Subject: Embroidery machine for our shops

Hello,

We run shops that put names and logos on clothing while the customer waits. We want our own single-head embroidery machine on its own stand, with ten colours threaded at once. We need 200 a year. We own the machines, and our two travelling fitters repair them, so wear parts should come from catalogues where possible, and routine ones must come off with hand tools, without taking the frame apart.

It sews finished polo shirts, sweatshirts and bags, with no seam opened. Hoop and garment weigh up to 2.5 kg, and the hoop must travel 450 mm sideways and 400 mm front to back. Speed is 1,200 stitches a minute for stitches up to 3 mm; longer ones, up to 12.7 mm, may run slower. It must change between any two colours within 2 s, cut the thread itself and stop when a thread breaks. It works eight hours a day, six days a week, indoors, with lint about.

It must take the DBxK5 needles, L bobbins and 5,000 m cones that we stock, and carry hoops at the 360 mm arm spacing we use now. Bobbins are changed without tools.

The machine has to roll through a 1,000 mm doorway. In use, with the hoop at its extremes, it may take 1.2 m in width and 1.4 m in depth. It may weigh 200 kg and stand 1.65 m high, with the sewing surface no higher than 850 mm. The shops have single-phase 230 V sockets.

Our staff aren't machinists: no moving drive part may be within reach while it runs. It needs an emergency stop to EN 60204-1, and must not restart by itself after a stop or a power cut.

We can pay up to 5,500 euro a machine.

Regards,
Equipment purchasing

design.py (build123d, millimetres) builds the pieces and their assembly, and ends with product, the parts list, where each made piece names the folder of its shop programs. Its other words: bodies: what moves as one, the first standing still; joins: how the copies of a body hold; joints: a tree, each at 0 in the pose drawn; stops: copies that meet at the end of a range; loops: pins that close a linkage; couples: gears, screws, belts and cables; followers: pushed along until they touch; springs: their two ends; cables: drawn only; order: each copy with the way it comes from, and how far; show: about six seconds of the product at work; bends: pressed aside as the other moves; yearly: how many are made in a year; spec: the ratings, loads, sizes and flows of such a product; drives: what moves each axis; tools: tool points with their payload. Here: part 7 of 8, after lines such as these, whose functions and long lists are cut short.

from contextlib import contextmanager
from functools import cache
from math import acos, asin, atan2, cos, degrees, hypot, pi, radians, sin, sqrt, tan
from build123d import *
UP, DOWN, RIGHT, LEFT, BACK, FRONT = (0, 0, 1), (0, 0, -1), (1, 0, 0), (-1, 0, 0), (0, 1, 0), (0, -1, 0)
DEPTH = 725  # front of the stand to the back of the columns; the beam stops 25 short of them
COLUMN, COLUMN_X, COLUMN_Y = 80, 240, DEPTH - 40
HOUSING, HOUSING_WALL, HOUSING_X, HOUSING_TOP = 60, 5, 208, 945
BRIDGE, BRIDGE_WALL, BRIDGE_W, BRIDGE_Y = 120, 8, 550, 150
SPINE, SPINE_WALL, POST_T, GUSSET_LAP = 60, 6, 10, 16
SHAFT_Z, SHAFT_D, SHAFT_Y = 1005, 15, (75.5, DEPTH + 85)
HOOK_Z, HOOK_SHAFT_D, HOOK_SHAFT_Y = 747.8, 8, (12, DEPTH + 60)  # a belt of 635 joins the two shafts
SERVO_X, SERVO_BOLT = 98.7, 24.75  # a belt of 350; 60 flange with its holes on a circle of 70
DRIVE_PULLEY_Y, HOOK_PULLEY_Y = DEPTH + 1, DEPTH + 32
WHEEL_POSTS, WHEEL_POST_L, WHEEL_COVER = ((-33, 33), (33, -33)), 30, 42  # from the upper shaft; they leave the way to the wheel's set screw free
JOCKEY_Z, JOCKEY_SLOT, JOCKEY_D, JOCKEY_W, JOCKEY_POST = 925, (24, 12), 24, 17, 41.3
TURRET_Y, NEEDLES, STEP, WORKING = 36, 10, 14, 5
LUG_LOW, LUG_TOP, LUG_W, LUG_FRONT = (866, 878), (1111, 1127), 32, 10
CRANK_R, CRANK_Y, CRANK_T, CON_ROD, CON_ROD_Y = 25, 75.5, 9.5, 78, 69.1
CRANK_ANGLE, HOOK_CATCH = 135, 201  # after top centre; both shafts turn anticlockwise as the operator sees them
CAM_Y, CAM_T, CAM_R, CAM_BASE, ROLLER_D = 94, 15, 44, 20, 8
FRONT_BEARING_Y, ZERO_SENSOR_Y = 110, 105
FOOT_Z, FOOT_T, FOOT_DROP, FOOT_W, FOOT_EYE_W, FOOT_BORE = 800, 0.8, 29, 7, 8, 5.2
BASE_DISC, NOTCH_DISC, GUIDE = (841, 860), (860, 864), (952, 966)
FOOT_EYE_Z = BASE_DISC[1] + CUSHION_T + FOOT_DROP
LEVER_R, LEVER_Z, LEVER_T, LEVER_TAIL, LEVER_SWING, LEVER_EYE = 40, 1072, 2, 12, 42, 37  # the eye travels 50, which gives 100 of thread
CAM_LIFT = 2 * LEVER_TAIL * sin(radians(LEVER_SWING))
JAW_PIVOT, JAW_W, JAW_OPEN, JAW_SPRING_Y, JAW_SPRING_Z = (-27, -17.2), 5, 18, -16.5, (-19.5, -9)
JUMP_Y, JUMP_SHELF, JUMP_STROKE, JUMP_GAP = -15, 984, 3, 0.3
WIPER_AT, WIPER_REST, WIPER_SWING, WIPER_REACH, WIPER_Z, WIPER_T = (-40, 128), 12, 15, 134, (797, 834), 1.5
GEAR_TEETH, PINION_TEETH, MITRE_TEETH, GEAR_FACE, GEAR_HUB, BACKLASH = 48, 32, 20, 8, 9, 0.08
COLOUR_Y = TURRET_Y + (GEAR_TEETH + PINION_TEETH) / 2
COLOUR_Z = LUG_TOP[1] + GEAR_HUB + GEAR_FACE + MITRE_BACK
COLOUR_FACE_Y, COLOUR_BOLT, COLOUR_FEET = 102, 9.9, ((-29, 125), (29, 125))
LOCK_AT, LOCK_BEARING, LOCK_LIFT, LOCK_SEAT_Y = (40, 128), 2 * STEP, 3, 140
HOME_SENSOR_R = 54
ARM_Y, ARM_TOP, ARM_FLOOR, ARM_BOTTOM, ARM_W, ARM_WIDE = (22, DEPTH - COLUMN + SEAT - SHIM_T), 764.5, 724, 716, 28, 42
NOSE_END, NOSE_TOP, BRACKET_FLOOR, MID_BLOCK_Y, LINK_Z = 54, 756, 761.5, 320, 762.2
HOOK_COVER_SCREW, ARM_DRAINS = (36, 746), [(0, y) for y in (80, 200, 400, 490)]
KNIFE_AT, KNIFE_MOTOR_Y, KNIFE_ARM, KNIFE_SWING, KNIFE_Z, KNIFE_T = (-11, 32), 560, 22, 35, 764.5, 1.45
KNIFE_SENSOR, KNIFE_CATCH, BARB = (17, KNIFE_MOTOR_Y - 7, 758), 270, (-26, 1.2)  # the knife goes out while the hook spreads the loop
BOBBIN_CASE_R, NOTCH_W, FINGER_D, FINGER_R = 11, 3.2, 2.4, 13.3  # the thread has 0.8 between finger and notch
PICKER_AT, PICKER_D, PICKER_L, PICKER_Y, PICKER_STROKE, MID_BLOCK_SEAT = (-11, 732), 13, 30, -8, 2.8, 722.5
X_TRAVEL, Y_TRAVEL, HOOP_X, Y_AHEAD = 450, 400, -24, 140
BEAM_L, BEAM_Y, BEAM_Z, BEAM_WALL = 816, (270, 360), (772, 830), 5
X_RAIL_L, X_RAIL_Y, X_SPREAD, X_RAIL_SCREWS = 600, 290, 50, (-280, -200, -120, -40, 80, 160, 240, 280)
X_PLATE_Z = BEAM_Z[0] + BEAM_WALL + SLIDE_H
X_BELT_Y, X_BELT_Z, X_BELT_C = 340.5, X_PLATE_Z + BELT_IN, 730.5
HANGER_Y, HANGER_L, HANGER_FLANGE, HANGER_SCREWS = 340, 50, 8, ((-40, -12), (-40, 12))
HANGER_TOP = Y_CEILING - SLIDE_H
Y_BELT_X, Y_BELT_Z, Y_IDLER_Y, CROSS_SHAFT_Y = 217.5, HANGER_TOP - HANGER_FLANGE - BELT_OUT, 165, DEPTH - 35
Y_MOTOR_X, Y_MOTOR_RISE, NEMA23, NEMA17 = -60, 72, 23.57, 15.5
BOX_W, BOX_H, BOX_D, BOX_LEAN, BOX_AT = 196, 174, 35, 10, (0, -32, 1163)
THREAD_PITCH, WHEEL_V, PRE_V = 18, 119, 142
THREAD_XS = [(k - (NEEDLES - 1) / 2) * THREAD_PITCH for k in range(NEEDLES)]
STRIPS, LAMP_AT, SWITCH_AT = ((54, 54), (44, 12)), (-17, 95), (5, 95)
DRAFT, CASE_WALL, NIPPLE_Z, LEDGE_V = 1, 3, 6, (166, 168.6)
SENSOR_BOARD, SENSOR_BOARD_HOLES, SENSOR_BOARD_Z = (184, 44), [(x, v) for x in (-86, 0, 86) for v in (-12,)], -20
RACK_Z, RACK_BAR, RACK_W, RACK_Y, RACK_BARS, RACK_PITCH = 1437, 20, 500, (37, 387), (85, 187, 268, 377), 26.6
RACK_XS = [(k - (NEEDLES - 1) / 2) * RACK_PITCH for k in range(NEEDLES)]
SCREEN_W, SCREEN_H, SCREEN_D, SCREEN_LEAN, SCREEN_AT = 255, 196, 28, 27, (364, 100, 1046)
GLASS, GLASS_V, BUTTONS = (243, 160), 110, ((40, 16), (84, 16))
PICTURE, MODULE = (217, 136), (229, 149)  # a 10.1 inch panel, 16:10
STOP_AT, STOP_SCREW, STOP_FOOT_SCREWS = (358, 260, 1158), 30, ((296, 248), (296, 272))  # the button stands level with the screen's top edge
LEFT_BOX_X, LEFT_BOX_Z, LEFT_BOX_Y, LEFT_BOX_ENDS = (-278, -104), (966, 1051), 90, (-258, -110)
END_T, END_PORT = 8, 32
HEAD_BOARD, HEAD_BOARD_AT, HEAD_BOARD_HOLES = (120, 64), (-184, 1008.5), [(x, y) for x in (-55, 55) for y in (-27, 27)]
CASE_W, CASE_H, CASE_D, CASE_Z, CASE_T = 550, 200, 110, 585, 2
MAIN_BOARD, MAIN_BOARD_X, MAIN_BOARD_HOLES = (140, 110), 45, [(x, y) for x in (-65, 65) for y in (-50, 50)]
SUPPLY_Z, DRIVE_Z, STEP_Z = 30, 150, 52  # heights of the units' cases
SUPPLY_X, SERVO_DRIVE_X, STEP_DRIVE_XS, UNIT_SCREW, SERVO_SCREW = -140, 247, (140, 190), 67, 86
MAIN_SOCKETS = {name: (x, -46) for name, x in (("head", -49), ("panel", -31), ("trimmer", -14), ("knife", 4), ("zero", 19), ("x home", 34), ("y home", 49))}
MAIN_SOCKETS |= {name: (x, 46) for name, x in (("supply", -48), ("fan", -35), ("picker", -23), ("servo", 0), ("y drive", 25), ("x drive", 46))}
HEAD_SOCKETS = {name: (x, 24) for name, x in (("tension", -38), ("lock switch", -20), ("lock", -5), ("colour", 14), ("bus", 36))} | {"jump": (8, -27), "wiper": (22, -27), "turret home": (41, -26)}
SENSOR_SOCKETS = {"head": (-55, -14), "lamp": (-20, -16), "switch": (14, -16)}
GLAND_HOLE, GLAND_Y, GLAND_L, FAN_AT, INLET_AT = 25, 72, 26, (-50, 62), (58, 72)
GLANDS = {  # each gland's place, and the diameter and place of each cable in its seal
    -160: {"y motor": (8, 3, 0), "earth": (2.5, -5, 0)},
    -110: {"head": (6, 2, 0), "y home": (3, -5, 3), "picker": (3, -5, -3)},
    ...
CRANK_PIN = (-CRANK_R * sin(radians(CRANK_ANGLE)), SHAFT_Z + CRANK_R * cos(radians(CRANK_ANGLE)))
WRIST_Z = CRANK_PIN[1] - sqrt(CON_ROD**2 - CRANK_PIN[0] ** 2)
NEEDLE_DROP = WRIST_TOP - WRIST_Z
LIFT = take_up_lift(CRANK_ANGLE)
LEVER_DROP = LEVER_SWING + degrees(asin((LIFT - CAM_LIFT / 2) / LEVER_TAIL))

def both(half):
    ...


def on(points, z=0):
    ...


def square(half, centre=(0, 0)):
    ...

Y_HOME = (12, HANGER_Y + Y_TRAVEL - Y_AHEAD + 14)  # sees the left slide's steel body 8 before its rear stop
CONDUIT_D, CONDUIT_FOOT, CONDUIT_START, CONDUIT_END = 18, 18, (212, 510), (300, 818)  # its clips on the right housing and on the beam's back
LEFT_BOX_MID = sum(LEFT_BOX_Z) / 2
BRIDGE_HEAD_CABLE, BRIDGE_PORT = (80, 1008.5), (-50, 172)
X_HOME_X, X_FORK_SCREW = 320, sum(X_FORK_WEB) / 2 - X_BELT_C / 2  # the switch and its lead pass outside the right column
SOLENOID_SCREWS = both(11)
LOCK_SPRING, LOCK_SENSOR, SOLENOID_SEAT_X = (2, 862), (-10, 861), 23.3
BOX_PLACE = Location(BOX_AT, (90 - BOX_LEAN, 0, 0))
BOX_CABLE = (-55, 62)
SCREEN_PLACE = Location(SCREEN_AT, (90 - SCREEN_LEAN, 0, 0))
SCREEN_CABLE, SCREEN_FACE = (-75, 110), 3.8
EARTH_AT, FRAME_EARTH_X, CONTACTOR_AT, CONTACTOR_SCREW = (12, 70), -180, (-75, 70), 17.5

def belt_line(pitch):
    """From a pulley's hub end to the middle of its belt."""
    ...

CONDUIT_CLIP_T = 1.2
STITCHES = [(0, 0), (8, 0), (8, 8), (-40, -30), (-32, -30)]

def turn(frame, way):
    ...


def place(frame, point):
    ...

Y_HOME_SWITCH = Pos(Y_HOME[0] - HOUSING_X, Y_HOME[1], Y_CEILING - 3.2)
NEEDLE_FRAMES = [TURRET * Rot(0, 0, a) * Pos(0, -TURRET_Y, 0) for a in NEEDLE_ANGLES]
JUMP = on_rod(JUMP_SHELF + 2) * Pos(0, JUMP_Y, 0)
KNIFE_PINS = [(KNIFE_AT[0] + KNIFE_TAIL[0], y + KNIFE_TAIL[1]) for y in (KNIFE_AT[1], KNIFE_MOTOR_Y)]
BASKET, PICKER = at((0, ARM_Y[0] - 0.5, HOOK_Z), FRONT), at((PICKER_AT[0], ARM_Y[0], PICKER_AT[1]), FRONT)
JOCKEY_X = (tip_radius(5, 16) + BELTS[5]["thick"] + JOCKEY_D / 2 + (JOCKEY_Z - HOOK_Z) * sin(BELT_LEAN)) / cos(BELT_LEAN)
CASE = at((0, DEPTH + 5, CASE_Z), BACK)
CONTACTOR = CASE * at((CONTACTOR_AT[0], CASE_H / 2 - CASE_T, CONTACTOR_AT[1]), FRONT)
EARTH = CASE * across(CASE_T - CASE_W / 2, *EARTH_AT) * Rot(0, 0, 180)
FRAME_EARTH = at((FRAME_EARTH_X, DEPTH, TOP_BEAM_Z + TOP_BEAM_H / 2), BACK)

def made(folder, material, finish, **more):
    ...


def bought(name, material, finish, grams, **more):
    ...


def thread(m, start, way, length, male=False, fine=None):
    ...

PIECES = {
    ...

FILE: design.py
    "Button screw M3x12": {"bought": "ISO7380 M3x12"},
    "Crank": made("crank", "steel C45", "blackened steel"),
    "Set screw M5x16": {"bought": "ISO4026 M5x16"},
    "Driver": made("driver", "aluminium 7075-T6", "aluminium"),
    "Pin bush": bought("wrapped PTFE-lined bush 6 x 8 x 10", "bronze", "bronze", 1.5),
    "Jaw spring": made("jaw_spring", "spring steel", "steel"),
    "Jaw lever": made("jaw_lever", "steel C45", "blackened steel"),
    "Driver jaw": made("driver_jaw", "tool steel O1", "ground steel"),
    "Jaw screw": bought("ground shoulder screw 4 x 5, M3", "alloy steel", "ground steel", 1.5, threads=[thread(3, (0, 0, 0), DOWN, 5, True)]),
    "Connecting rod": made("connecting_rod", "aluminium 7075-T6", "aluminium"),
    "Needle bearing": bought("drawn cup needle bearing HK0606, 6 x 10 x 6, greased", "bearing steel", "ground steel", 1.5),
    "Wrist pin": bought("hardened and ground shoulder screw 6 x 6, M5", "hardened steel", "ground steel", 5, threads=[thread(5, (0, 0, 0), DOWN, 8, True)]),
    "Crank pin": bought("hardened and ground shoulder screw 6 x 6.5, M5", "hardened steel", "ground steel", 5, threads=[thread(5, (0, 0, 0), DOWN, 9, True)]),
    "Driver pin": bought("hardened dowel pin ISO 8734 6 x 100", "hardened steel", "ground steel", 22),
    "Crank guard": made("crank_guard", "steel DC01", "black paint"),
    "Jump bracket": made("jump_bracket", "steel DC01", "black paint"),
    "Jump solenoid": bought("tubular push solenoid 16 x 30, nose M8 x 0.75, with return spring, stroke 3, 36 V 12 W, 8 N", "steel", "zinc steel", 36, threads=[thread(8, (0, 0, 0), DOWN, 8, True, 0.75)]),
    "Jump plunger": bought("tubular push solenoid 16 x 30, nose M8 x 0.75, with return spring, stroke 3, 36 V 12 W, 8 N", "steel", "ground steel", 3),
    "Solenoid nut": bought("thin panel nut M8 x 0.75", "brass", "nickel", 1.3, threads=[thread(8, (0, 0, 0), UP, 3, False, 0.75)]),
    "Shield stay": made("shield_stay", "mild steel S235", "zinc steel"),
    "Turret base": made("turret_base", "aluminium 6061-T6", "black anodised aluminium"),
    "Bar bush": bought("oil-impregnated sintered bronze bush 5 x 7 x 14", "sintered bronze", "bronze", 1.8),
    "Oil felt": bought("oiled felt ring 5 x 7 x 5", "felt", "white fabric", 0.05),
    "Presser foot": made("presser_foot", "steel C45", "nickel"),
    "Notched disc": made("notched_disc", "steel C45", "blackened steel"),
    "Clip ring": made("clip_ring", "aluminium 6061-T6", "black anodised aluminium"),
    "Button screw M3x10": {"bought": "ISO7380 M3x10"},
    "Lower guide": made("lower_guide", "stainless steel 304", "stainless steel"),
    "Turret post": made("turret_post", "aluminium 6061-T6", "aluminium"),
    "Cap screw M4x30": {"bought": "ISO4762 M4x30"},
    "Rod spacer": made("rod_spacer", "free-cutting steel 11SMnPb30", "nickel"),
    "Bar guide": made("bar_guide", "aluminium 6061-T6", "aluminium"),
    "Cushion": made("cushion", "rubber NBR", "black rubber"),
    "Carrier post": made("carrier_post", "free-cutting steel 11SMnPb30", "nickel"),
    "Cap screw M4x20": {"bought": "ISO4762 M4x20"},
    "Guide spacer": made("guide_spacer", "aluminium 6061-T6", "aluminium"),
    "Middle guide": made("middle_guide", "stainless steel 304", "stainless steel"),
    "Button screw M4x35": {"bought": "ISO7380 M4x35"},
    "Foot spring": made("foot_spring", "spring steel", "steel"),
    "Bar dog": made("bar_dog", "free-cutting steel 11SMnPb30", "nickel"),
    "Dowel 2x70": {"bought": "ISO2338 2x70"},
    "Needle bar": made("needle_bar", "case-hardening steel 16MnCr5", "ground steel"),
    "Set screw M3x4": {"bought": "ISO4026 M3x4"},
    "Return spring": made("return_spring", "spring steel", "steel"),
    "Washer M3": {"bought": "ISO7089 M3"},
    "Needle clamp": made("needle_clamp", "free-cutting steel 11SMnPb30", "nickel"),
    "Foot bumper": made("foot_bumper", "rubber PU", "black rubber"),
    "Needle": bought("embroidery needle DBxK5 75/11", "hardened steel", "chrome", 0.3),
    "Cap screw M2.5x6": {"bought": "ISO4762 M2.5x6"},
    "Working foot spring": made("working_foot_spring", "spring steel", "steel"),
    "Working return spring": made("working_return_spring", "spring steel", "steel"),
    "Thread clip": made("thread_clip", "stainless steel 304", "stainless steel"),
    "Button screw M2.5x5": {"bought": "ISO7380 M2.5x5"},
    "Guard carrier": made("guard_carrier", "steel DC01", "black paint"),
    "Guard segment": made("guard_segment", "ABS", "#f4f2f0 plastic"),
    "Check spring": bought("thread check spring, wire 0.5, 0.2 N", "spring steel", "steel", 0.2, flexible=True),
    "Tapping screw 2.9x6.5": {"bought": "TAPPING 2.9x6.5"},
    "Button screw M3x5": {"bought": "ISO7380 M3x5"},
    "Lower cover": made("lower_cover", "steel DC01", "#f4f2f0 paint"),
    "Slider spring": made("slider_spring", "spring steel", "steel"),
    "Lever carrier": made("lever_carrier", "aluminium 6061-T6", "aluminium"),
    "Take-up lever": made("take_up_lever", "steel C45", "nickel"),
    "Eyelet": bought("ceramic thread eyelet 2 x 4 x 6", "alumina", "#8a3a6a plastic", 0.2),
    "Lever fork": made("lever_fork", "free-cutting steel 11SMnPb30", "nickel"),
    "Dowel 2x8": bought("hardened oversize dowel pin 2.02 x 8", "hardened steel", "ground steel", 0.2),
    "Central rod": made("central_rod", "hardened shaft steel", "ground steel"),
    "Set screw M5x8": {"bought": "ISO4026 M5x8"},
    "Set screw M4x8": {"bought": "ISO4026 M4x8"},
    "Left shield": made("left_shield", "steel DC01", "#f4f2f0 paint"),
    "Button screw M3x4": {"bought": "ISO7380 M3x4"},
    "Right shield": made("right_shield", "steel DC01", "#f4f2f0 paint"),
    "Turret gear": made("turret_gear", "steel C45", "blackened steel"),
    "Colour pinion": made("colour_pinion", "steel C45", "blackened steel"),
    "Mitre gear": bought("mitre gear, module 1, 20 teeth, bore 8", "steel C45", "blackened steel", 14, threads=[thread(4, (4, 0, 4), RIGHT, 4)]),
    "Colour motor bracket": made("colour_motor_bracket", "mild steel S235", "zinc steel"),
    "Colour motor": bought("NEMA stepper motor 17 with 5.18:1 planetary gearhead, shaft 8 with a flat, 1.6 N m, 1.5 A", "steel and aluminium", "black paint", 480, threads=[thread(3, spot, DOWN, 7) for spot in on(square(COLOUR_BOLT))]),
    "Colour motor shaft": bought("NEMA stepper motor 17 with 5.18:1 planetary gearhead, shaft 8 with a flat, 1.6 N m, 1.5 A", "steel", "ground steel", 14),
    "Standoff M4x50": bought("hexagon standoff M4 x 50, male and female", "brass", "nickel", 17, threads=[thread(4, (0, 0, 0), DOWN, 6, True), thread(4, (0, 0, 50), DOWN, 10)]),
    "Gear hood": made("gear_hood", "steel DC01", "#9a9a9e paint"),
    "Spacer 3x10": bought("spacer sleeve 3.2 x 6 x 10", "steel", "nickel", 2),
    "Top guide": made("top_guide", "stainless steel 304", "stainless steel"),
    "Button screw M3x20": {"bought": "ISO7380 M3x20"},
    "Lock solenoid": bought("rotary solenoid 34 x 28, 36 V 12 W, 0.3 N m", "steel", "zinc steel", 150, threads=[thread(3, (x, 0, 0), UP, 6) for x in SOLENOID_SCREWS]),
    "Lock solenoid shaft": bought("rotary solenoid 34 x 28, 36 V 12 W, 0.3 N m", "steel", "ground steel", 8),
    "Cap screw M3x12": {"bought": "ISO4762 M3x12"},
    "Lock lever": made("lock_lever", "steel C45", "blackened steel"),
    "Dowel 2x10": {"bought": "ISO2338 2x10"},
    "Lock spring": made("lock_spring", "spring steel", "steel"),
    "Dowel 4x22": {"bought": "ISO2338 4x22"},
    "Wiper solenoid": bought("rotary solenoid 34 x 28 with return spring, 15 degrees, 36 V 12 W, 0.3 N m", "steel", "zinc steel", 150, threads=[thread(3, (x, 0, 0), UP, 6) for x in SOLENOID_SCREWS]),
    "Wiper solenoid shaft": bought("rotary solenoid 34 x 28 with return spring, 15 degrees, 36 V 12 W, 0.3 N m", "steel", "ground steel", 8),
    "Wiper hub": made("wiper_hub", "stainless steel 304", "stainless steel"),
    "Wiper": made("wiper", "stainless steel 304", "stainless steel"),
    "Cap screw M8x20": {"bought": "ISO4762 M8x20"},
    "Left hoop arm": made("left_hoop_arm", "stainless steel 304", "stainless steel"),
    "Dowel 4x6": {"bought": "ISO2338 4x6"},
    "Catch pin": made("catch_pin", "stainless steel 304", "stainless steel"),
    "Hoop clip": made("hoop_clip", "stainless spring steel 301", "stainless steel", flexible=True),
    "Right hoop arm": made("right_hoop_arm", "stainless steel 304", "stainless steel"),
    "Outer hoop": made("outer_hoop", "PA12", "#d5d5cf plastic"),
    "Cloth": bought("polo shirt, the hooped part", "fabric", "#aab8f0 fabric", 20, prop=True),
    "Inner hoop": made("inner_hoop", "PA12", "#d5d5cf plastic"),
    "Thumb screw": bought("thumb screw M4 x 35", "brass", "nickel", 12, threads=[thread(4, (0, 0, 0), DOWN, 35, True)]),
    "Hoop tab": made("hoop_tab", "stainless steel 304", "stainless steel"),
    "Tapping screw 2.9x9.5": {"bought": "TAPPING 2.9x9.5"},
    "Hook arm": made("hook_arm", "cast iron", "#c9c7bd paint"),
    "Hook shaft bush": bought("sintered bronze bush 8 x 12 x 12", "sintered bronze", "bronze", 5),
    "Mid bearing block": made("mid_bearing_block", "aluminium 6061-T6", "aluminium"),
    "Trimmer motor": bought("NEMA stepper motor 17, 42 x 40, shaft 5 with a flat, 0.42 N m, 1.5 A", "steel and aluminium", "black paint", 280, threads=[thread(3, spot, DOWN, 5) for spot in on(square(NEMA17))]),
    "Trimmer motor shaft": bought("NEMA stepper motor 17, 42 x 40, shaft 5 with a flat, 0.42 N m, 1.5 A", "steel", "ground steel", 6.5),
    "Knife crank": made("knife_crank", "free-cutting steel 11SMnPb30", "nickel"),
    "Dowel 3x8": {"bought": "ISO2338 3x8"},
    "Rotary hook": bought("rotary embroidery hook with bobbin case and L bobbin, bore 8", "hardened steel", "chrome", 32, threads=[thread(4, (4, 0, 4.5), RIGHT, 4)]),
    "Hook basket": bought("rotary embroidery hook with bobbin case and L bobbin, bore 8", "hardened steel", "chrome", 28),
    "Picker solenoid": bought("tubular pull solenoid 13 x 30, guided plunger with return spring, stroke 3, 36 V 4 W, 3 N", "steel", "zinc steel", 22),
    "Picker plunger": bought("tubular pull solenoid 13 x 30, guided plunger with return spring, stroke 3, 36 V 4 W, 3 N", "steel", "ground steel", 4, threads=[thread(2.5, (0, 0, ARM_Y[0] - PICKER_Y), DOWN, 6)]),
    "Picker finger": made("picker_finger", "stainless steel 304", "stainless steel"),
    "Plate bracket": made("plate_bracket", "steel C45", "blackened steel"),
    "Dowel 4x8": {"bought": "ISO2338 4x8"},
    "Fixed knife": made("fixed_knife", "tool steel O1", "ground steel", flexible=True),
    "Countersunk screw M3x8": {"bought": "ISO10642 M3x8"},
    "Countersunk screw M4x12": {"bought": "ISO10642 M4x12"},
    "Hook finger": made("hook_finger", "alloy steel 42CrMo4", "polished steel"),
    "Knife link": made("knife_link", "mild steel S235", "zinc steel"),
    "Dowel 3x4": {"bought": "ISO2338 3x4"},
    "Moving knife": made("moving_knife", "tool steel O1", "ground steel"),
    "Needle plate": made("needle_plate", "stainless steel 304", "stainless steel"),
    "Arm cover": made("arm_cover", "steel DC01", "#c9c7bd paint"),
    "Arm shim": made("arm_shim", "mild steel S235", "zinc steel"),
    "Washer M8": {"bought": "ISO7089 M8"},
    "Cap screw M8x25": {"bought": "ISO4762 M8x25"},
    "Hook bearing housing": made("hook_bearing_housing", "aluminium 6061-T6", "aluminium"),
    "Inner ring 608": {"bought": "BEARING 608"},
    "Outer ring 608": {"bought": "BEARING 608"},
    "Hook shaft": made("hook_shaft", "hardened shaft steel", "ground steel"),
    "Hook cover": made("hook_cover", "steel DC01", "#c9c7bd paint"),
    "Knurled screw M3x6": bought("knurled thumb screw DIN 653 M3 x 6", "steel", "nickel", 2.5, threads=[thread(3, (0, 0, 0), DOWN, 6, True)]),
    "Servo motor": bought("AC servo motor, 60 flange, 400 W, 1.27 N m, 3000 rpm, with A/B/Z encoder", "steel and aluminium", "black paint", 1340),
    "Servo shaft": bought("AC servo motor, 60 flange, 400 W, 1.27 N m, 3000 rpm, with A/B/Z encoder", "steel", "ground steel", 58),
    "Cap screw M5x20": {"bought": "ISO4762 M5x20"},
    "Flange nut M5": bought("serrated hexagon flange nut DIN 6923 M5", "steel", "zinc steel", 1.8, threads=[thread(5, (0, 0, 0), UP, 5)]),
    "Pulley 5M 20 bore 14": bought("timing pulley HTD 5M, 20 teeth, 15 mm belt, bore 14", "aluminium 6061", "aluminium", 36, threads=[thread(4, (7, 0, 4), RIGHT, 4.5), thread(4, (0, 7, 4), BACK, 4.5)]),
    "Pulley 5M 40 bore 15": bought("timing pulley HTD 5M, 40 teeth, 15 mm belt, bore 15", "aluminium 6061", "aluminium", 170, threads=[thread(4, (7.5, 0, 4), RIGHT, 4.5), thread(4, (0, 7.5, 4), BACK, 4.5)]),
    "Servo belt": bought("timing belt HTD 5M, 15 wide, endless, 350 long", "rubber", "black rubber", 18, flexible=True),
    "Pulley 5M 32 bore 15": bought("timing pulley HTD 5M, 32 teeth, 15 mm belt, bore 15", "aluminium 6061", "aluminium", 105, threads=[thread(4, (7.5, 0, 4), RIGHT, 4.5)]),
    "Pulley 5M 16 bore 8": bought("timing pulley HTD 5M, 16 teeth, 15 mm belt, bore 8", "aluminium 6061", "aluminium", 24, threads=[thread(4, (4, 0, 4), RIGHT, 4.5)]),
    "Hook belt": bought("timing belt HTD 5M, 15 wide, endless, 635 long", "rubber", "black rubber", 32, flexible=True),
    "Jockey post": made("jockey_post", "free-cutting steel 11SMnPb30", "nickel"),
    "Jockey roller": bought("smooth belt idler 24 x 17 on two ball bearings, bore 5", "aluminium 6061", "aluminium", 24),
    "Jockey screw": bought("ground shoulder screw 5 x 17, M4", "alloy steel", "ground steel", 5, threads=[thread(4, (0, 0, 0), DOWN, 6, True)]),
    "Cap screw M6x20": {"bought": "ISO4762 M6x20"},
    "Standoff M4x65": bought("hexagon standoff M4 x 65, male and female", "brass", "nickel", 22, threads=[thread(4, (0, 0, 0), DOWN, 6, True), thread(4, (0, 0, 65), DOWN, 10)]),
    "Belt guard": made("belt_guard", "steel DC01", "#c9c7bd paint"),
    "Hand wheel": made("hand_wheel", "aluminium 6061-T6", "aluminium"),
    "Standoff M4x30": bought("hexagon standoff M4 x 30, male and female", "brass", "nickel", 10, threads=[thread(4, (0, 0, 0), DOWN, 6, True), thread(4, (0, 0, WHEEL_POST_L), DOWN, 10)]),
    "Wheel cover": made("wheel_cover", "steel DC01", "#c9c7bd paint"),
    "Tension case": made("tension_case", "ABS V0", "#d9d8d3 plastic"),
    "Tension face": made("tension_face", "aluminium 5052-H32", "#d9d8d3 paint"),
    "Tapping screw 2.9x13": {"bought": "TAPPING 2.9x13"},
    "Upper thread strip": made("upper_thread_strip", "stainless steel 304", "stainless steel"),
    "Brass screw M3x4": {"bought": "ISO7380 M3x4", "finish": "brass"},
    "Lower thread strip": made("lower_thread_strip", "stainless steel 304", "stainless steel"),
    "Main tension discs": bought("disc thread tensioner 24, with spring and knob, M4 stud", "steel", "#6d6f75 steel", 14, threads=[thread(4, (0, 0, 0), DOWN, 7, True)]),
    "Main tension knob": bought("disc thread tensioner 24, with spring and knob, M4 stud", "ABS", "#d2d0ca plastic", 5),
    "Small tension discs": bought("disc thread tensioner 15, with spring and knob, M4 stud", "steel", "#6d6f75 steel", 5, threads=[thread(4, (0, 0, 0), DOWN, 7, True)]),
    "Small tension knob": bought("disc thread tensioner 15, with spring and knob, M4 stud", "ABS", "#d2d0ca plastic", 2),
    "Sensor wheel": bought("thread-break wheel 14 with M6 bearing sleeve and diametral magnet 4 x 3, N35", "acetal and brass", "#eeeae6 plastic", 3, threads=[thread(6, (0, 0, 0), DOWN, 8, True)]),
    "Thin nut M6": {"bought": "ISO4035 M6"},
    "Tube nipple": bought("barbed thread tube nipple 4", "acetal", "#eeeae6 plastic", 0.4),
    "Thread lamp": bought("green LED indicator M6, 5 V 10 mA", "brass and plastic", "#35e070 plastic", 2, threads=[thread(6, (0, 0, 0), DOWN, 10, True)]),
    "Head switch": bought("miniature toggle switch M6, 30 V 0.5 A", "brass", "nickel", 3, threads=[thread(6, (0, 0, 0), DOWN, 10, True)]),
    "Thread break board": made("thread_break_board", "FR4", "green"),
    "Tension back": made("tension_back", "mild steel S235", "#d9d8d3 paint"),
    "Tapping screw 4.2x13": {"bought": "TAPPING 4.2x13"},
    "Bush 10": bought("rubber grommet for a 10 hole in 3 sheet", "rubber", "black rubber", 0.6),
    "Button screw M4x12": {"bought": "ISO7380 M4x12"},
    "Cone deck": made("cone_deck", "mild steel S235", "#c9c7bd paint"),
    "Cone pin": made("cone_pin", "free-cutting steel 11SMnPb30", "chrome"),
    "Rack post": made("rack_post", "free-cutting steel 11SMnPb30", "chrome"),
    "Countersunk screw M6x16": {"bought": "ISO10642 M6x16"},
    "Cap screw M6x12": {"bought": "ISO4762 M6x12"},
    "Rack brace": made("rack_brace", "aluminium 6061-T6", "#d9d8d3 paint"),
    "Cone core": bought("cone of polyester embroidery thread, 5000 m", "PP", "#cfcac2 plastic", 20, prop=True),
    "Red thread": bought("cone of polyester embroidery thread, 5000 m", "polyester", "#f0344a plastic", 60, prop=True),
    "White thread": bought("cone of polyester embroidery thread, 5000 m", "polyester", "#f2f2f2 plastic", 60, prop=True),
    "Black thread": bought("cone of polyester embroidery thread, 5000 m", "polyester", "#18181c plastic", 60, prop=True),
    "Green thread": bought("cone of polyester embroidery thread, 5000 m", "polyester", "#35a82c plastic", 60, prop=True),
    "Brown thread": bought("cone of polyester embroidery thread, 5000 m", "polyester", "#8a4a26 plastic", 60, prop=True),
    "Orange thread": bought("cone of polyester embroidery thread, 5000 m", "polyester", "#f08a24 plastic", 60, prop=True),
    "Pink thread": bought("cone of polyester embroidery thread, 5000 m", "polyester", "#e8418f plastic", 60, prop=True),
    "Blue thread": bought("cone of polyester embroidery thread, 5000 m", "polyester", "#2f7fd8 plastic", 60, prop=True),
    "Yellow thread": bought("cone of polyester embroidery thread, 5000 m", "polyester", "#eef03a plastic", 60, prop=True),
    "Rack front": made("rack_front", "mild steel S235", "#d9d8d3 paint"),
    "Rack side": made("rack_side", "mild steel S235", "#d9d8d3 paint"),
    "Rack bar": made("rack_bar", "mild steel S235", "#d9d8d3 paint"),
    "Long eyelet": bought("flanged ceramic thread tube 2 x 4 x 21", "alumina", "#eeeae6 plastic", 0.8),
    "Thread loop": bought("wire thread guide, eye 3, stem 1.5", "stainless steel", "#3a3a3c steel", 0.3),
    "Button screw M6x12": {"bought": "ISO7380 M6x12"},
    "Screen arm": made("screen_arm", "mild steel S235", "#c9c7bd paint"),
    "Stop bracket": made("stop_bracket", "mild steel S235", "#c9c7bd paint"),
    "Stop station": bought("emergency stop station: latching mushroom, NC, and reset button, NO, 36 V DC 2 A", "PC", "yellow plastic", 150, threads=[thread(4, (x, 0, 0), UP, 13) for x in both(STOP_SCREW)]),
    "Stop button": bought("emergency stop station: latching mushroom, NC, and reset button, NO, 36 V DC 2 A", "PC", "red plastic", 20),
    "Reset button": bought("emergency stop station: latching mushroom, NC, and reset button, NO, 36 V DC 2 A", "PC", "blue plastic", 8),
    "Button screw M4x16": {"bought": "ISO7380 M4x16"},
    "Screen case": made("screen_case", "ABS V0", "#f4f2f0 plastic"),
    "Touch panel": bought("10.1 inch touch panel computer, 12 V 8 W", "glass and electronics", "black plastic", 620),
    "Display": bought("10.1 inch touch panel computer, 12 V 8 W", "glass", "#d8d0b8 plastic", 30),
    "Push button": bought("panel push button M12 x 1, 30 V 1 A", "plastic", "#3a3a3c plastic", 6, threads=[thread(12, (0, 0, 0), DOWN, 12, True, 1)]),
    "Button nut": bought("thin panel nut M12 x 1", "brass", "nickel", 1, threads=[thread(12, (0, 0, 0), UP, 2.5, False, 1)]),
    "Screen back": made("screen_back", "steel DC01", "#c9c7bd paint"),
    "Weld nut M4": bought("hexagon weld nut DIN 929 M4", "mild steel", "steel", 1.3, threads=[thread(4, (0, 0, 0), UP, 3.5)]),
    "Grommet 10": bought("rubber grommet for a 10 hole in 2 sheet", "rubber", "black rubber", 0.5),
    "Screen swivel": made("screen_swivel", "mild steel S235", "#c9c7bd paint"),
    "Weld nut M8": bought("hexagon weld nut DIN 929 M8", "mild steel", "steel", 5.3, threads=[thread(8, (0, 0, 0), UP, 6.5)]),
    "Clamping lever": bought("clamping lever M8 x 16, 45 long", "zinc", "chrome", 45, threads=[thread(8, (0, 0, 0), DOWN, 16, True)]),
    "Standoff M3x8": bought("hexagon standoff M3 x 8, male and female", "brass", "nickel", 2, threads=[thread(3, (0, 0, 0), DOWN, 6, True), thread(3, (0, 0, 8), DOWN, 7)]),
    "Head board": made("head_board", "FR4", "green"),
    "Bush 20": bought("rubber grommet for a 20 hole in 8 plate", "rubber", "black rubber", 2),
    "Bush 14": bought("rubber grommet for a 14 hole in 8 plate", "rubber", "black rubber", 1.5),
    "Left box end": made("left_box_end", "aluminium 6061-T6", "black anodised aluminium"),
    "Left box": made("left_box", "steel DC01", "#c9c7bd paint"),
    "Side cover": made("side_cover", "steel DC01", "#c9c7bd paint"),
    "Spacer 6x5": bought("spacer sleeve 6.4 x 12 x 5", "steel", "zinc steel", 3),
    "Control box": made("control_box", "steel DC01", "#c9c7bd paint"),
    "Nut M3": {"bought": "ISO4032 M3"},
    "Cap screw M6x16": {"bought": "ISO4762 M6x16"},
    "Power supply": bought("enclosed power supply, 100-240 V to 36 V, 350 W", "aluminium and electronics", "aluminium", 760),
    "Servo drive": bought("AC servo drive, 230 V, 400 W, 40 x 160 x 150, with enable input, alarm and encoder outputs", "aluminium and electronics", "#44464a plastic", 850),
    "Stepper drive": bought("closed-loop stepper drive, 24-50 V, 5.6 A, with enable input and alarm output", "aluminium and electronics", "black paint", 280),
    "Contactor": bought("contactor, 3 NO and an auxiliary NO, 20 A at 230 V AC or 36 V DC, coil 36 V 3 W with suppressor", "PA66 and copper", "#44464a plastic", 220, threads=[thread(4, (x, 0, 0), UP, 10) for x in both(CONTACTOR_SCREW)]),
    "Main board": made("main_board", "FR4", "green"),
    "Fan": bought("fan 60 x 15, 12 V 1.5 W", "PBT", "black plastic", 40, threads=[thread(4, spot, UP, 15) for spot in on(square(25))]),
    "Mains inlet": bought("snap-in IEC C14 inlet with switch and fuse, 250 V 6.3 A", "PA66", "black plastic", 30),
    "Lock washer": bought("toothed lock washer DIN 6798 A 4.3", "spring steel", "zinc steel", 0.2),
    "Earth lug": bought("crimped ring lug M4 for the earth wire, 1.5 mm2", "copper", "tin", 1),
    "Gland 1": bought("cable gland M25 x 1.5, IP68, seal for 8 and 2.5", "PA66", "grey plastic", 14, threads=[thread(GLAND_HOLE, (0, 0, 0), DOWN, 8, True, 1.5)]),
    "Gland 2": bought("cable gland M25 x 1.5, IP68, seal for 6, 3 and 3", "PA66", "grey plastic", 14, threads=[thread(GLAND_HOLE, (0, 0, 0), DOWN, 8, True, 1.5)]),
    "Gland 3": bought("cable gland M25 x 1.5, IP68, seal for 5 and 5", "PA66", "grey plastic", 14, threads=[thread(GLAND_HOLE, (0, 0, 0), DOWN, 8, True, 1.5)]),
    "Gland 4": bought("cable gland M25 x 1.5, IP68, seal for 8, 5, 3 and 3", "PA66", "grey plastic", 14, threads=[thread(GLAND_HOLE, (0, 0, 0), DOWN, 8, True, 1.5)]),
    "Gland 5": bought("cable gland M25 x 1.5, IP68, seal for 10 and 3", "PA66", "grey plastic", 14, threads=[thread(GLAND_HOLE, (0, 0, 0), DOWN, 8, True, 1.5)]),
    "Gland nut": bought("lock nut M25 x 1.5", "PA66", "grey plastic", 2, threads=[thread(GLAND_HOLE, (0, 0, 0), UP, 5, False, 1.5)]),
    "Control box lid": made("control_box_lid", "steel DC01", "#c9c7bd paint"),
}


# ---------------------------------------------------------------- how it moves


def hinge(name, on_body, point, axis, travel=None, body=None, **more):
    return {"name": name, "type": "hinge", "on": on_body, "moves": body or name, "at": point, "axis": axis, **({"range": travel} if travel else {}), **more}


def slide(name, on_body, point, axis, travel, body=None, **more):
    return {"name": name, "type": "slide", "on": on_body, "moves": body or name, "at": point, "axis": axis, "range": travel, **more}


STROKE, PARK = 2 * CRANK_R, 360 - CRANK_ANGLE
PARKED, LOOP_SPREAD = {"upper shaft": PARK}, {"upper shaft": KNIFE_CATCH - CRANK_ANGLE}
X_RANGE, Y_RANGE = [-X_TRAVEL / 2 - HOOP_X, X_TRAVEL / 2 - HOOP_X], [-Y_AHEAD, Y_TRAVEL - Y_AHEAD]
BASKET_PLAY = degrees(asin((NOTCH_W - FINGER_D) / 2 / FINGER_R))
BELT_FEED = 20 * 3 / 360  # mm a degree
JOINTS = [
    hinge("upper shaft", "frame", (0, FRONT_BEARING_Y + 4.5, SHAFT_Z), FRONT),
    hinge("servo", "frame", (SERVO_X, DEPTH - POST_T, SHAFT_Z), FRONT),
    hinge("hook shaft", "frame", (0, ARM_Y[0] + 7, HOOK_Z), FRONT),
    hinge("jockey", "frame", (JOCKEY_X, HOOK_PULLEY_Y + belt_line(5), JOCKEY_Z), FRONT),
    hinge("basket", "frame", (0, ARM_Y[0] - 18.5, HOOK_Z), BACK, both(BASKET_PLAY), holds_by="load"),  # it rides in the hook's race, whose drag holds it against the finger
    hinge("connecting rod", "upper shaft", (CRANK_PIN[0], CON_ROD_Y + 3, CRANK_PIN[1]), BACK),
    slide("driver", "frame", (0, TURRET_Y, WRIST_Z), UP, [NEEDLE_DROP - STROKE, NEEDLE_DROP]),
    hinge("jaw", "driver", (0, TURRET_Y + JAW_PIVOT[0], WRIST_Z + JAW_PIVOT[1]), LEFT, [0, JAW_OPEN]),
    slide("jump", "frame", place(JUMP, (0, 0, 0)), DOWN, [0, JUMP_STROKE], after=PARKED),
    hinge("wiper", "frame", (*WIPER_AT, LUG_LOW[1] + 5), UP, [0, WIPER_SWING], after=PARKED),
    slide("picker", "frame", place(PICKER, (0, 0, -8)), BACK, [0, PICKER_STROKE]),
    slide("slider", "frame", (0, TURRET_Y, SHAFT_Z + CAM_BASE + LIFT + 22), UP, [-LIFT, CAM_LIFT - LIFT]),
    hinge("turret", "frame", (0, TURRET_Y, LUG_LOW[0] + 3), UP, [(WORKING + 1 - NEEDLES) * STEP, WORKING * STEP], after={**PARKED, "lock": LOCK_LIFT}),
    hinge("colour shaft", "frame", (0, COLOUR_Y, LUG_TOP[1] - 2.5), UP),
    hinge("colour motor", "frame", (0, COLOUR_FACE_Y, COLOUR_Z), BACK),
    hinge("lock", "frame", (*LOCK_AT, LUG_LOW[1] + 5), DOWN, [0, LOCK_LIFT]),
    hinge("knife crank", "frame", (KNIFE_AT[0], KNIFE_MOTOR_Y, ARM_BOTTOM), UP, [0, KNIFE_SWING], after=LOOP_SPREAD),
    hinge("knife link", "knife crank", (*KNIFE_PINS[1], LINK_Z + 1), UP),
    hinge("knife", "frame", (*KNIFE_AT, KNIFE_Z + 0.6), UP, [0, KNIFE_SWING]),
    slide("y", "frame", (HOUSING_X, HANGER_Y, HANGER_TOP), BACK, Y_RANGE, "beam", after=PARKED),
    hinge("cross shaft", "frame", (HOUSING_X - HOUSING / 2 - 3, CROSS_SHAFT_Y, Y_BELT_Z), LEFT),
    hinge("y motor", "frame", (Y_MOTOR_X, CROSS_SHAFT_Y, Y_BELT_Z + Y_MOTOR_RISE), LEFT),
    hinge("left idler", "frame", (-Y_BELT_X, Y_IDLER_Y, Y_BELT_Z), LEFT),
    hinge("right idler", "frame", (Y_BELT_X, Y_IDLER_Y, Y_BELT_Z), LEFT),
    slide("x", "beam", (HOOP_X, X_RAIL_Y, X_PLATE_Z), RIGHT, X_RANGE, "carriage", after=PARKED),
    hinge("x motor", "beam", (X_BELT_C / 2, BEAM_Y[1], X_BELT_Z), FRONT),
    hinge("x idler", "beam", (-X_BELT_C / 2, X_BELT_Y, X_BELT_Z), FRONT),
]
FOLLOWERS = [
    {"joint": "slider", "between": ["Cam roller-1", "Take-up cam-1"], "toward": -1},
    {"joint": "jaw", "between": ["Jaw lever-1", "Jump plunger-1", "Driver-1"], "toward": -1},
]
for k, frame in enumerate(NEEDLE_FRAMES):
    n, down = k + 1, k == WORKING
    JOINTS += [
        slide(f"bar {n}", "turret", place(frame, (0, 0, sum(BASE_DISC) / 2)), UP, [NEEDLE_DROP * down - STROKE, NEEDLE_DROP * down]),
        slide(f"foot {n}", "turret", place(frame, (0, 0, FOOT_EYE_Z - FOOT_DROP * down)), UP, [FOOT_DROP * (down - 1), FOOT_DROP * down]),
        hinge(f"lever {n}", "turret", place(frame, (0, TURRET_Y - LEVER_R, LEVER_Z)), turn(frame, RIGHT), [-LEVER_DROP * down, 2 * LEVER_SWING - LEVER_DROP * down]),
    ]
    FOLLOWERS += [
        {"joint": f"bar {n}", "between": [f"Bar dog-{n}", "Driver jaw-1"], "toward": 1},
        {"joint": f"foot {n}", "between": [f"Foot bumper-{n}", f"Needle clamp-{n}"], "toward": -1},
        {"joint": f"lever {n}", "between": [f"Take-up lever-{n}", "Take-up slider-1", "Take-up rail-1"], "toward": 1},
    ]

COUPLES = [
    {"follows": "servo", "drive": "upper shaft", "ratio": 40 / 20, "between": ["Pulley 5M 20 bore 14-1", "Pulley 5M 40 bore 15-1"], "belt": "Servo belt-1"},
    {"follows": "hook shaft", "drive": "upper shaft", "ratio": 32 / 16, "between": ["Pulley 5M 16 bore 8-1", "Pulley 5M 32 bore 15-1"], "belt": "Hook belt-1"},
    {"follows": "jockey", "drive": "upper shaft", "between": ["Jockey roller-1", "Pulley 5M 32 bore 15-1"], "belt": "Hook belt-1", "crossed": True},
    {"follows": "colour shaft", "drive": "turret", "ratio": -GEAR_TEETH / PINION_TEETH, "between": ["Colour pinion-1", "Turret gear-1"]},
    {"follows": "colour motor", "drive": "colour shaft", "ratio": 1, "between": ["Mitre gear-2", "Mitre gear-1"]},
    {"follows": "cross shaft", "drive": "y", "ratio": 1 / BELT_FEED, "between": ["Pulley 3M 20 bore 10-2", "Belt clamp-2"], "belt": "Y belt-2"},
    {"follows": "y motor", "drive": "cross shaft", "ratio": 36 / 18, "between": ["Pulley 3M 18 bore 8-1", "Pulley 3M 36 bore 10-1"], "belt": "Y motor belt-1"},
    {"follows": "left idler", "drive": "cross shaft", "between": ["Idler-1", "Pulley 3M 20 bore 10-1"], "belt": "Y belt-1"},
    {"follows": "right idler", "drive": "cross shaft", "between": ["Idler-2", "Pulley 3M 20 bore 10-2"], "belt": "Y belt-2"},
    {"follows": "x motor", "drive": "x", "ratio": 1 / BELT_FEED, "between": ["Pulley 3M 20 bore 8-1", "Belt clamp-3"], "belt": "X belt-1"},
    {"follows": "x idler", "drive": "x motor", "between": ["Idler-3", "Pulley 3M 20 bore 8-1"], "belt": "X belt-1"},
]

def cable(d, *points, finish="black rubber"):
    """Each point is a place, or (place, direction), or (place, direction, body)."""
    stops = [(p, None, "frame") if isinstance(p[0], (int, float)) else (*p, "frame")[:3] for p in points]
    spots = [Vector(stop[0]) for stop in stops]
    toward = lambda a, b: (b - a).normalized() if (b - a).length else Vector()
    ways = [Vector(way) if way else toward(spots[max(k - 1, 0)], spots[k]) + toward(spots[k], spots[min(k + 1, len(spots) - 1)]) for k, (_, way, _) in enumerate(stops)]
    plain = lambda v: [round(c, 2) for c in v]
    return {"d": d, "finish": finish, "through": [[stop[2], plain(spot), plain(way.normalized())] for stop, spot, way in zip(stops, spots, ways)]}


def in_case(x, y, z):
    return place(CASE, (x, y, z))


def terminal(x, high, y=0):
    """On top of a supply or drive."""
    return in_case(x, y, CASE_T + high + 9)


def pole(x, y):
    """On top of the contactor."""
    return place(CONTACTOR, (x, y, 57))


def socket(name):
    x, y = MAIN_SOCKETS[name]
    return in_case(MAIN_BOARD_X + x, y, CASE_T + 16.6)


def gland(name):
    """Out of the control box, through its hole in a gland's seal."""
    x, y = next((x + cables[name][1], cables[name][2]) for x, cables in GLANDS.items() if name in cables)
    return [(in_case(x, z - CASE_H / 2, GLAND_Y + y), UP) for z in (10, -GLAND_L - 3)]


def from_board(name, lane=0):
    """From the main board, over the units and out."""
    u, out = MAIN_BOARD_X + MAIN_SOCKETS[name][0], gland(name)
    x = out[0][0][0]
    side = 1 if x > u else -1
    over = [(in_case(v, -52 + lane, 86), (side, 0, 0)) for v in (u + side * 30, x - side * 22) if side * (x - u) > 75]
    return [(socket(name), BACK), (in_case(u, MAIN_SOCKETS[name][1], 56), BACK), *over, *out]


def jumper(d, start, end, lane, finish):
    """Inside the control box, over the drives."""
    high = end[1] - DEPTH + 4 * d
    return cable(d, (start, BACK), *[(in_case(x, lane, high), RIGHT) for x in (max(start[0] + 24, end[0] - 90), end[0] - 16)], (end, FRONT), finish=finish)


def from_head_board(name, y, z):
    """Out of the left box, through its end."""
    x, up = HEAD_BOARD_AT[0] + HEAD_SOCKETS[name][0], HEAD_BOARD_AT[1] + HEAD_SOCKETS[name][1]
    port = [((LEFT_BOX_ENDS[1] + u, BRIDGE_Y - END_PORT + y, LEFT_BOX_MID + z), RIGHT) for u in both(7)]
    return [((x, BRIDGE_Y - 16.6, up), FRONT), (x + 10, BRIDGE_Y - 34 + y, up - 6 * (up > LEFT_BOX_MID)), *port]


def through_bridge(name, up, x, z, y=0):
    """From the head board into the bridge, and out of its top or bottom behind the head."""
    port = [((BRIDGE_PORT[0] + x, BRIDGE_PORT[1] + y, HOUSING_TOP + BRIDGE / 2 + up * rise), (0, 0, up)) for rise in (48, 66)]
    return [*from_head_board(name, -x, z), ((x - BRIDGE_HEAD_CABLE[0], BRIDGE_Y + 4, BRIDGE_HEAD_CABLE[1] + z), BACK), *port]


def along_housing(x, z, end):
    """Up behind the body, and forward over a Y housing."""
    return [((x, DEPTH + 85, z - 90), UP), ((x, DEPTH + 10, z), FRONT), ((x, end, z), FRONT)]


def in_conduit(across=0):
    """The slack loop from the clip on the right Y housing to the clip on the beam."""
    (x, y), (end, low), high = CONDUIT_START, CONDUIT_END, CONDUIT_D / 2 + CONDUIT_CLIP_T + 0.05
    start = [((x + across, y + v, HOUSING_TOP + high), FRONT) for v in (10, -10)]
    loop = [((270, 445 + across, 962), RIGHT), ((345, 432 + across, 960), (3, -1, -1)), ((372 + across, 398, 915), (-1, -1, -2))]
    return [*start, *loop, *[((end + across, BEAM_Y[1] + high, low + z), DOWN, "beam") for z in (16, -8)]]


INLET = [in_case(28 - CASE_W / 2, INLET_AT[0] + y, INLET_AT[1]) for y in (-12, 0, 12)]
CORD = in_case(14 - CASE_W / 2, INLET_AT[0] - 9, INLET_AT[1])
in_box = lambda x, v, z: place(BOX_PLACE, (x, v, z))
on_sensor_board = lambda name: in_box(SENSOR_SOCKETS[name][0], WHEEL_V + SENSOR_SOCKETS[name][1], SENSOR_BOARD_Z - 8.6)
on_screen = lambda z: (place(SCREEN_PLACE, (*SCREEN_CABLE, z)), turn(SCREEN_PLACE, UP))

# Rails. Mains 230 V, 2.5 A: cord, inlet with switch and 6.3 A fuse, then the supply and, through the contactor, the servo drive.
#   Earth: from the inlet to the box's own stud, and on to the frame's own screw.
#   36 V, 9.7 A from the supply: the main board and, through it, the head board, with the trimmer, colour and lock drivers.
#   12 V, 1.5 A and 5 V from converters on the boards: panel, fan, proximity switches, logic.
#   The contactor's 36 V coil is fed through the stop button, then through the reset button or its own auxiliary contact: it stays out until it is reset.
#   Its poles cut the servo drive's two lines and the 36 V of all steppers and solenoids. The main board senses that rail, drops the drives' enable
#   line when it fails, and enables them again only on a new start at the panel.
#   The main board has a 2 A fuse for its logic and a 3 A fuse for the small motors' rail.
# Servo 2.8 A and its encoder: servo drive. X and Y motors, 3 and 4 A, and their encoders: the two 5.6 A stepper drives.
# The three drives' alarm contacts are in series to the main board; the servo drive passes the encoder's A and B on, which time the hoop and the trimmer.
# Trimmer motor 1.5 A: DRV8825 on the main board. Colour motor 1.5 A: DRV8825 on the head board.
# Lock, jump and wiper solenoids, 0.33 A each: FETs on the head board. Picker solenoid, 0.11 A: FET on the main board.
# Zero, knife, X home and Y home switches, and the fan: main board. Lock and turret home switches: head board.
# Start and stop buttons: the panel. Ten Hall sensors, lamp and head switch: thread break board, on I2C from the head board. Panel and head board: RS-485 from the main board.
CABLES = [
    cable(7, (CORD, LEFT), ((-285, *CORD[1:]), LEFT), ((-315, CORD[1] + 8, CORD[2] - 45), DOWN), ((-225, DEPTH + 105, 380), DOWN), ((-220, DEPTH + 120, 90), DOWN), ((-215, DEPTH + 200, 4), BACK), ((-190, DEPTH + 330, 4), BACK)),
    cable(6, (INLET[1], RIGHT), (in_case(-170, 40, 70), RIGHT), (terminal(SUPPLY_X, SUPPLY_Z, 32), FRONT)),
    cable(6, (INLET[2], RIGHT), in_case(-160, 50, 92), (in_case(-85, 14, 96), RIGHT), (pole(15, 20), DOWN)),
    cable(6, (pole(15, -20), UP), in_case(-35, 18, 56), in_case(90, 24, 130), (in_case(SERVO_DRIVE_X - 22, 30, 182), RIGHT), (terminal(SERVO_DRIVE_X, DRIVE_Z, 30), FRONT)),
    cable(2.5, (INLET[0], RIGHT), in_case(-236, 34, 60), in_case(-255, 16, 42), (place(EARTH, (0, 14, 2.5)), turn(EARTH, FRONT)), finish="green plastic"),
    cable(2.5, (place(EARTH, (0, 14, 2.5)), turn(EARTH, BACK)), in_case(-245, 0, 46), in_case(-180, -50, 66), *gland("earth"), (-185, DEPTH + 50, 800), (-183, DEPTH + 14, 820), (place(FRAME_EARTH, (0, 14, 2.5)), UP), finish="green plastic"),
    cable(5, (terminal(SUPPLY_X, SUPPLY_Z, -10), BACK), in_case(-112, 4, 78), (pole(-15, 20), DOWN), finish="red plastic"),
    *[cable(5, (pole(u, -20), UP), in_case(-45, y + 18, 60), *[(in_case(v, y, 82), RIGHT) for v in (90, x - 20)], (terminal(x, STEP_Z, y), FRONT), finish="red plastic") for u, x, y in zip((-15, 0), STEP_DRIVE_XS, (8, 0))],
    cable(3, (pole(0, -20), UP), in_case(-35, 24, 48), (socket("supply"), FRONT), finish="red plastic"),
    cable(4, (terminal(SUPPLY_X, SUPPLY_Z, 16), BACK), in_case(-105, 16, 60), in_case(-35, 18, 58), (socket("supply"), FRONT), finish="red plastic"),
    cable(3, (socket("fan"), BACK), in_case(-30, 4, 68), in_case(-200, -30, 56), (in_case(CASE_T + 15 - CASE_W / 2, FAN_AT[0] + 12, FAN_AT[1] - 27), (-2, 0, -1))),
    jumper(5, socket("servo"), terminal(SERVO_DRIVE_X, DRIVE_Z, 55), 52, "grey plastic"),
    *[jumper(5, socket(name), terminal(x, STEP_Z, 42), y, "grey plastic") for name, x, y in zip(("y drive", "x drive"), STEP_DRIVE_XS, (44, 58))],
    cable(8, (terminal(SERVO_DRIVE_X, DRIVE_Z, -30), BACK), (in_case(SERVO_DRIVE_X - 26, -30, 187), LEFT), (in_case(175, -38, 125), FRONT), *gland("servo"), ((165, DEPTH + 80, 900), UP), ((165, DEPTH - 40, SHAFT_Z), FRONT), ((SERVO_X + 35, DEPTH - POST_T - 102.5, SHAFT_Z), LEFT)),
    cable(8, (terminal(STEP_DRIVE_XS[0], STEP_Z, -20), BACK), (in_case(110, -20, 96), LEFT), (in_case(-120, -35, 92), LEFT), *gland("y motor"), ((-160, DEPTH + 85, 900), UP), ((Y_MOTOR_X - 104.5, CROSS_SHAFT_Y + 33.2, Y_BELT_Z + Y_MOTOR_RISE), FRONT)),
    cable(10, (terminal(STEP_DRIVE_XS[1], STEP_Z, -5), BACK), (in_case(196, -35, 98), UP), *gland("x motor"), *along_housing(CONDUIT_START[0] + 2.5, 955.3, 560), *in_conduit(2.5), ((CONDUIT_END[0] + 2, BEAM_Y[1] + 40, 784), BACK, "beam"), ((X_BELT_C / 2 - 33.2, BEAM_Y[1] + 68.5, X_BELT_Z), RIGHT, "beam")),
    cable(3, *from_board("x home", 8), *along_housing(CONDUIT_START[0] - 5.5, 955.3, 560), *in_conduit(-5.5), ((CONDUIT_END[0] - 6, BEAM_Y[1] + 26, 797), BACK, "beam"), ((X_HOME_X - 10, BEAM_Y[1] + 42, 797), RIGHT, "beam"), ((X_HOME_X, BEAM_Y[1] + 24, X_PLATE_Z + 1.5), FRONT, "beam")),
    cable(CONDUIT_D, *in_conduit(), finish="#6d6f75 plastic"),  # the flexible conduit round those two
    cable(3, *from_board("y home", 12), *along_housing(Y_HOME[0] - HOUSING_X, 985, 650), (place(Y_HOME_SWITCH, (0, 0, 30)), DOWN)),
    cable(5, *from_board("panel", -8), (170, DEPTH + 84, 790), *along_housing(194, 949, 380), (280, 340, 1020), ((276, 282, 1112), FRONT), ((280, 205, 1116), FRONT), on_screen(-SCREEN_D - 14), on_screen(-20), finish="grey plastic"),
    cable(5, (pole(0, 20), UP), in_case(-40, -24, 94), in_case(100, -44, 92), *gland("stop"), (160, DEPTH + 86, 790), *along_housing(187, 950, 400), (290, 355, 1020), ((STOP_AT[0], STOP_AT[1] + 80, 1130), UP), ((STOP_AT[0], STOP_AT[1] + 28, STOP_AT[2] + 20), FRONT)),
    cable(3, *from_board("zero", 4), *along_housing(170, 930, 400), ((BRIDGE_HEAD_CABLE[0], BRIDGE_Y + BRIDGE + 10, BRIDGE_HEAD_CABLE[1]), FRONT), ((BRIDGE_HEAD_CABLE[0] + 5, BRIDGE_Y - 5, BRIDGE_HEAD_CABLE[1]), FRONT), (96, 118, 1006), ((CAM_R + 30.8, ZERO_SENSOR_Y, SHAFT_Z), LEFT)),
    cable(5, *from_board("trimmer", -2), ((158, DEPTH + 52, 742), FRONT), ((150, DEPTH - COLUMN + 30, 705), FRONT), ((KNIFE_AT[0] + 26, KNIFE_MOTOR_Y, ARM_BOTTOM - 32.5), LEFT)),
    cable(3, *from_board("knife", -14), ((165, DEPTH + 52, 750), FRONT), ((152, DEPTH - COLUMN + 30, 748), FRONT), ((KNIFE_SENSOR[0] + 30, *KNIFE_SENSOR[1:]), LEFT)),
    cable(3, *from_board("picker", 20), ((-115, DEPTH + 52, 742), FRONT), ((-110, DEPTH - COLUMN, 705), FRONT), ((-25, ARM_DRAINS[-1][1], 690), RIGHT), *[((*ARM_DRAINS[-1], z), UP) for z in (708, 726)], ((-6, 470, 737), FRONT), *[((-17.6, y, 733), FRONT) for y in (MID_BLOCK_Y + 25, MID_BLOCK_Y - 25)], (place(PICKER, (0, 0, -PICKER_L)), FRONT)),
    cable(6, *from_board("head"), ((-110, DEPTH + 85, 820), UP), ((-110, DEPTH + 10, 930), FRONT), ((-110, 560, 930), FRONT), ((-BRIDGE_HEAD_CABLE[0], BRIDGE_Y + BRIDGE + 10, BRIDGE_HEAD_CABLE[1]), FRONT), ((-BRIDGE_HEAD_CABLE[0], BRIDGE_Y - 6, BRIDGE_HEAD_CABLE[1]), FRONT), *[(p[0], tuple(-v for v in p[1])) if len(p) == 2 else p for p in from_head_board("bus", 5, 0)[::-1]]),
    cable(4, *through_bridge("colour", 1, 3, 4), (-44, 170, 1135), ((-21, COLOUR_FACE_Y + 62, COLOUR_Z), RIGHT)),
    cable(4, *through_bridge("tension", 1, -3, 4), (-50, 140, 1165), (in_box(*BOX_CABLE, -BOX_D - 25), turn(BOX_PLACE, UP)), (in_box(*BOX_CABLE, -BOX_D + 4), turn(BOX_PLACE, UP)), in_box(BOX_CABLE[0], 82, -28), (on_sensor_board("head"), turn(BOX_PLACE, BACK)), finish="grey plastic"),
    cable(3, *through_bridge("lock", -1, 3, -5), ((-20, 165, 926), RIGHT), ((25, 150, 926), RIGHT), ((*LOCK_AT, LUG_LOW[1] + 28), DOWN)),
    cable(3, *through_bridge("wiper", -1, 0, -1, -3.3), (-46, 158, 924), ((-43, 140, 924), FRONT), ((*WIPER_AT, LUG_LOW[1] + 28), DOWN)),
    cable(3, *through_bridge("jump", -1, 0, 2, 3.3), (-62, 160, 918), ((-62, 120, 905), FRONT), (-30, 100, 887), ((-14, 70, 886), FRONT), *[((-14, TURRET_Y + 18, z), UP) for z in (902, 985)], (place(JUMP, (-8, 0, 22)), (1, -1, 0))),
    cable(3, *through_bridge("lock switch", -1, -3, -5), (-38, 185, 880), ((LOCK_SENSOR[0], 157, LOCK_SENSOR[1]), FRONT)),
    cable(3, *through_bridge("turret home", -1, 0, -5), (-32, 125, 918), (-18, 95, 918), ((0, TURRET_Y + HOME_SENSOR_R, NOTCH_DISC[1] + 30.8), DOWN)),
    *[cable(3, (place(SCREEN_PLACE, (x, v, -20)), turn(SCREEN_PLACE, (0, 1, -0.3))), (place(SCREEN_PLACE, (x, GLASS_V - MODULE[1] / 2, -14)), turn(SCREEN_PLACE, BACK))) for x, v in BUTTONS],
    *[cable(3, (in_box(*spot, -11), turn(BOX_PLACE, DOWN)), in_box(spot[0], 90, -24), (on_sensor_board(name), turn(BOX_PLACE, BACK))) for name, spot in (("lamp", LAMP_AT), ("switch", SWITCH_AT))],
    *[cable(6, (x - 6, RACK_Y[0] + RACK_BAR / 2, RACK_Z - 10), in_box(u, LEDGE_V[1] + 10, NIPPLE_Z), finish="white plastic") for x, u in zip(RACK_XS, THREAD_XS)],
]

SHOW = [
    {"move": {"upper shaft": PARK}, "seconds": 0.5},
    {"move": {"x": STITCHES[1][0], "y": STITCHES[1][1]}, "seconds": 0.2},
    {"move": {"upper shaft": KNIFE_CATCH - CRANK_ANGLE + 360}, "seconds": 0.6, "steady": True},
    {"move": {"picker": PICKER_STROKE, "knife crank": KNIFE_SWING}, "seconds": 0.2},
    {"move": {"upper shaft": PARK + 360}, "seconds": 0.2, "steady": True},
    {"move": {"knife crank": 0}, "seconds": 0.2},
    {"move": {"wiper": WIPER_SWING, "jump": JUMP_STROKE}, "seconds": 0.2},
    {"move": {"wiper": 0, "jump": 0, "picker": 0, "lock": LOCK_LIFT}, "seconds": 0.2},
    {"move": {"turret": 5 * STEP, "x": 200, "y": 200}, "seconds": 1},
    {"move": {"turret": -2 * STEP, "x": -150, "y": -100}, "seconds": 1.2},
    {"move": {"lock": 0, "x": STITCHES[3][0], "y": STITCHES[3][1]}, "seconds": 0.5},
    {"move": {"upper shaft": PARK + 720}, "seconds": 0.7, "steady": True},
]
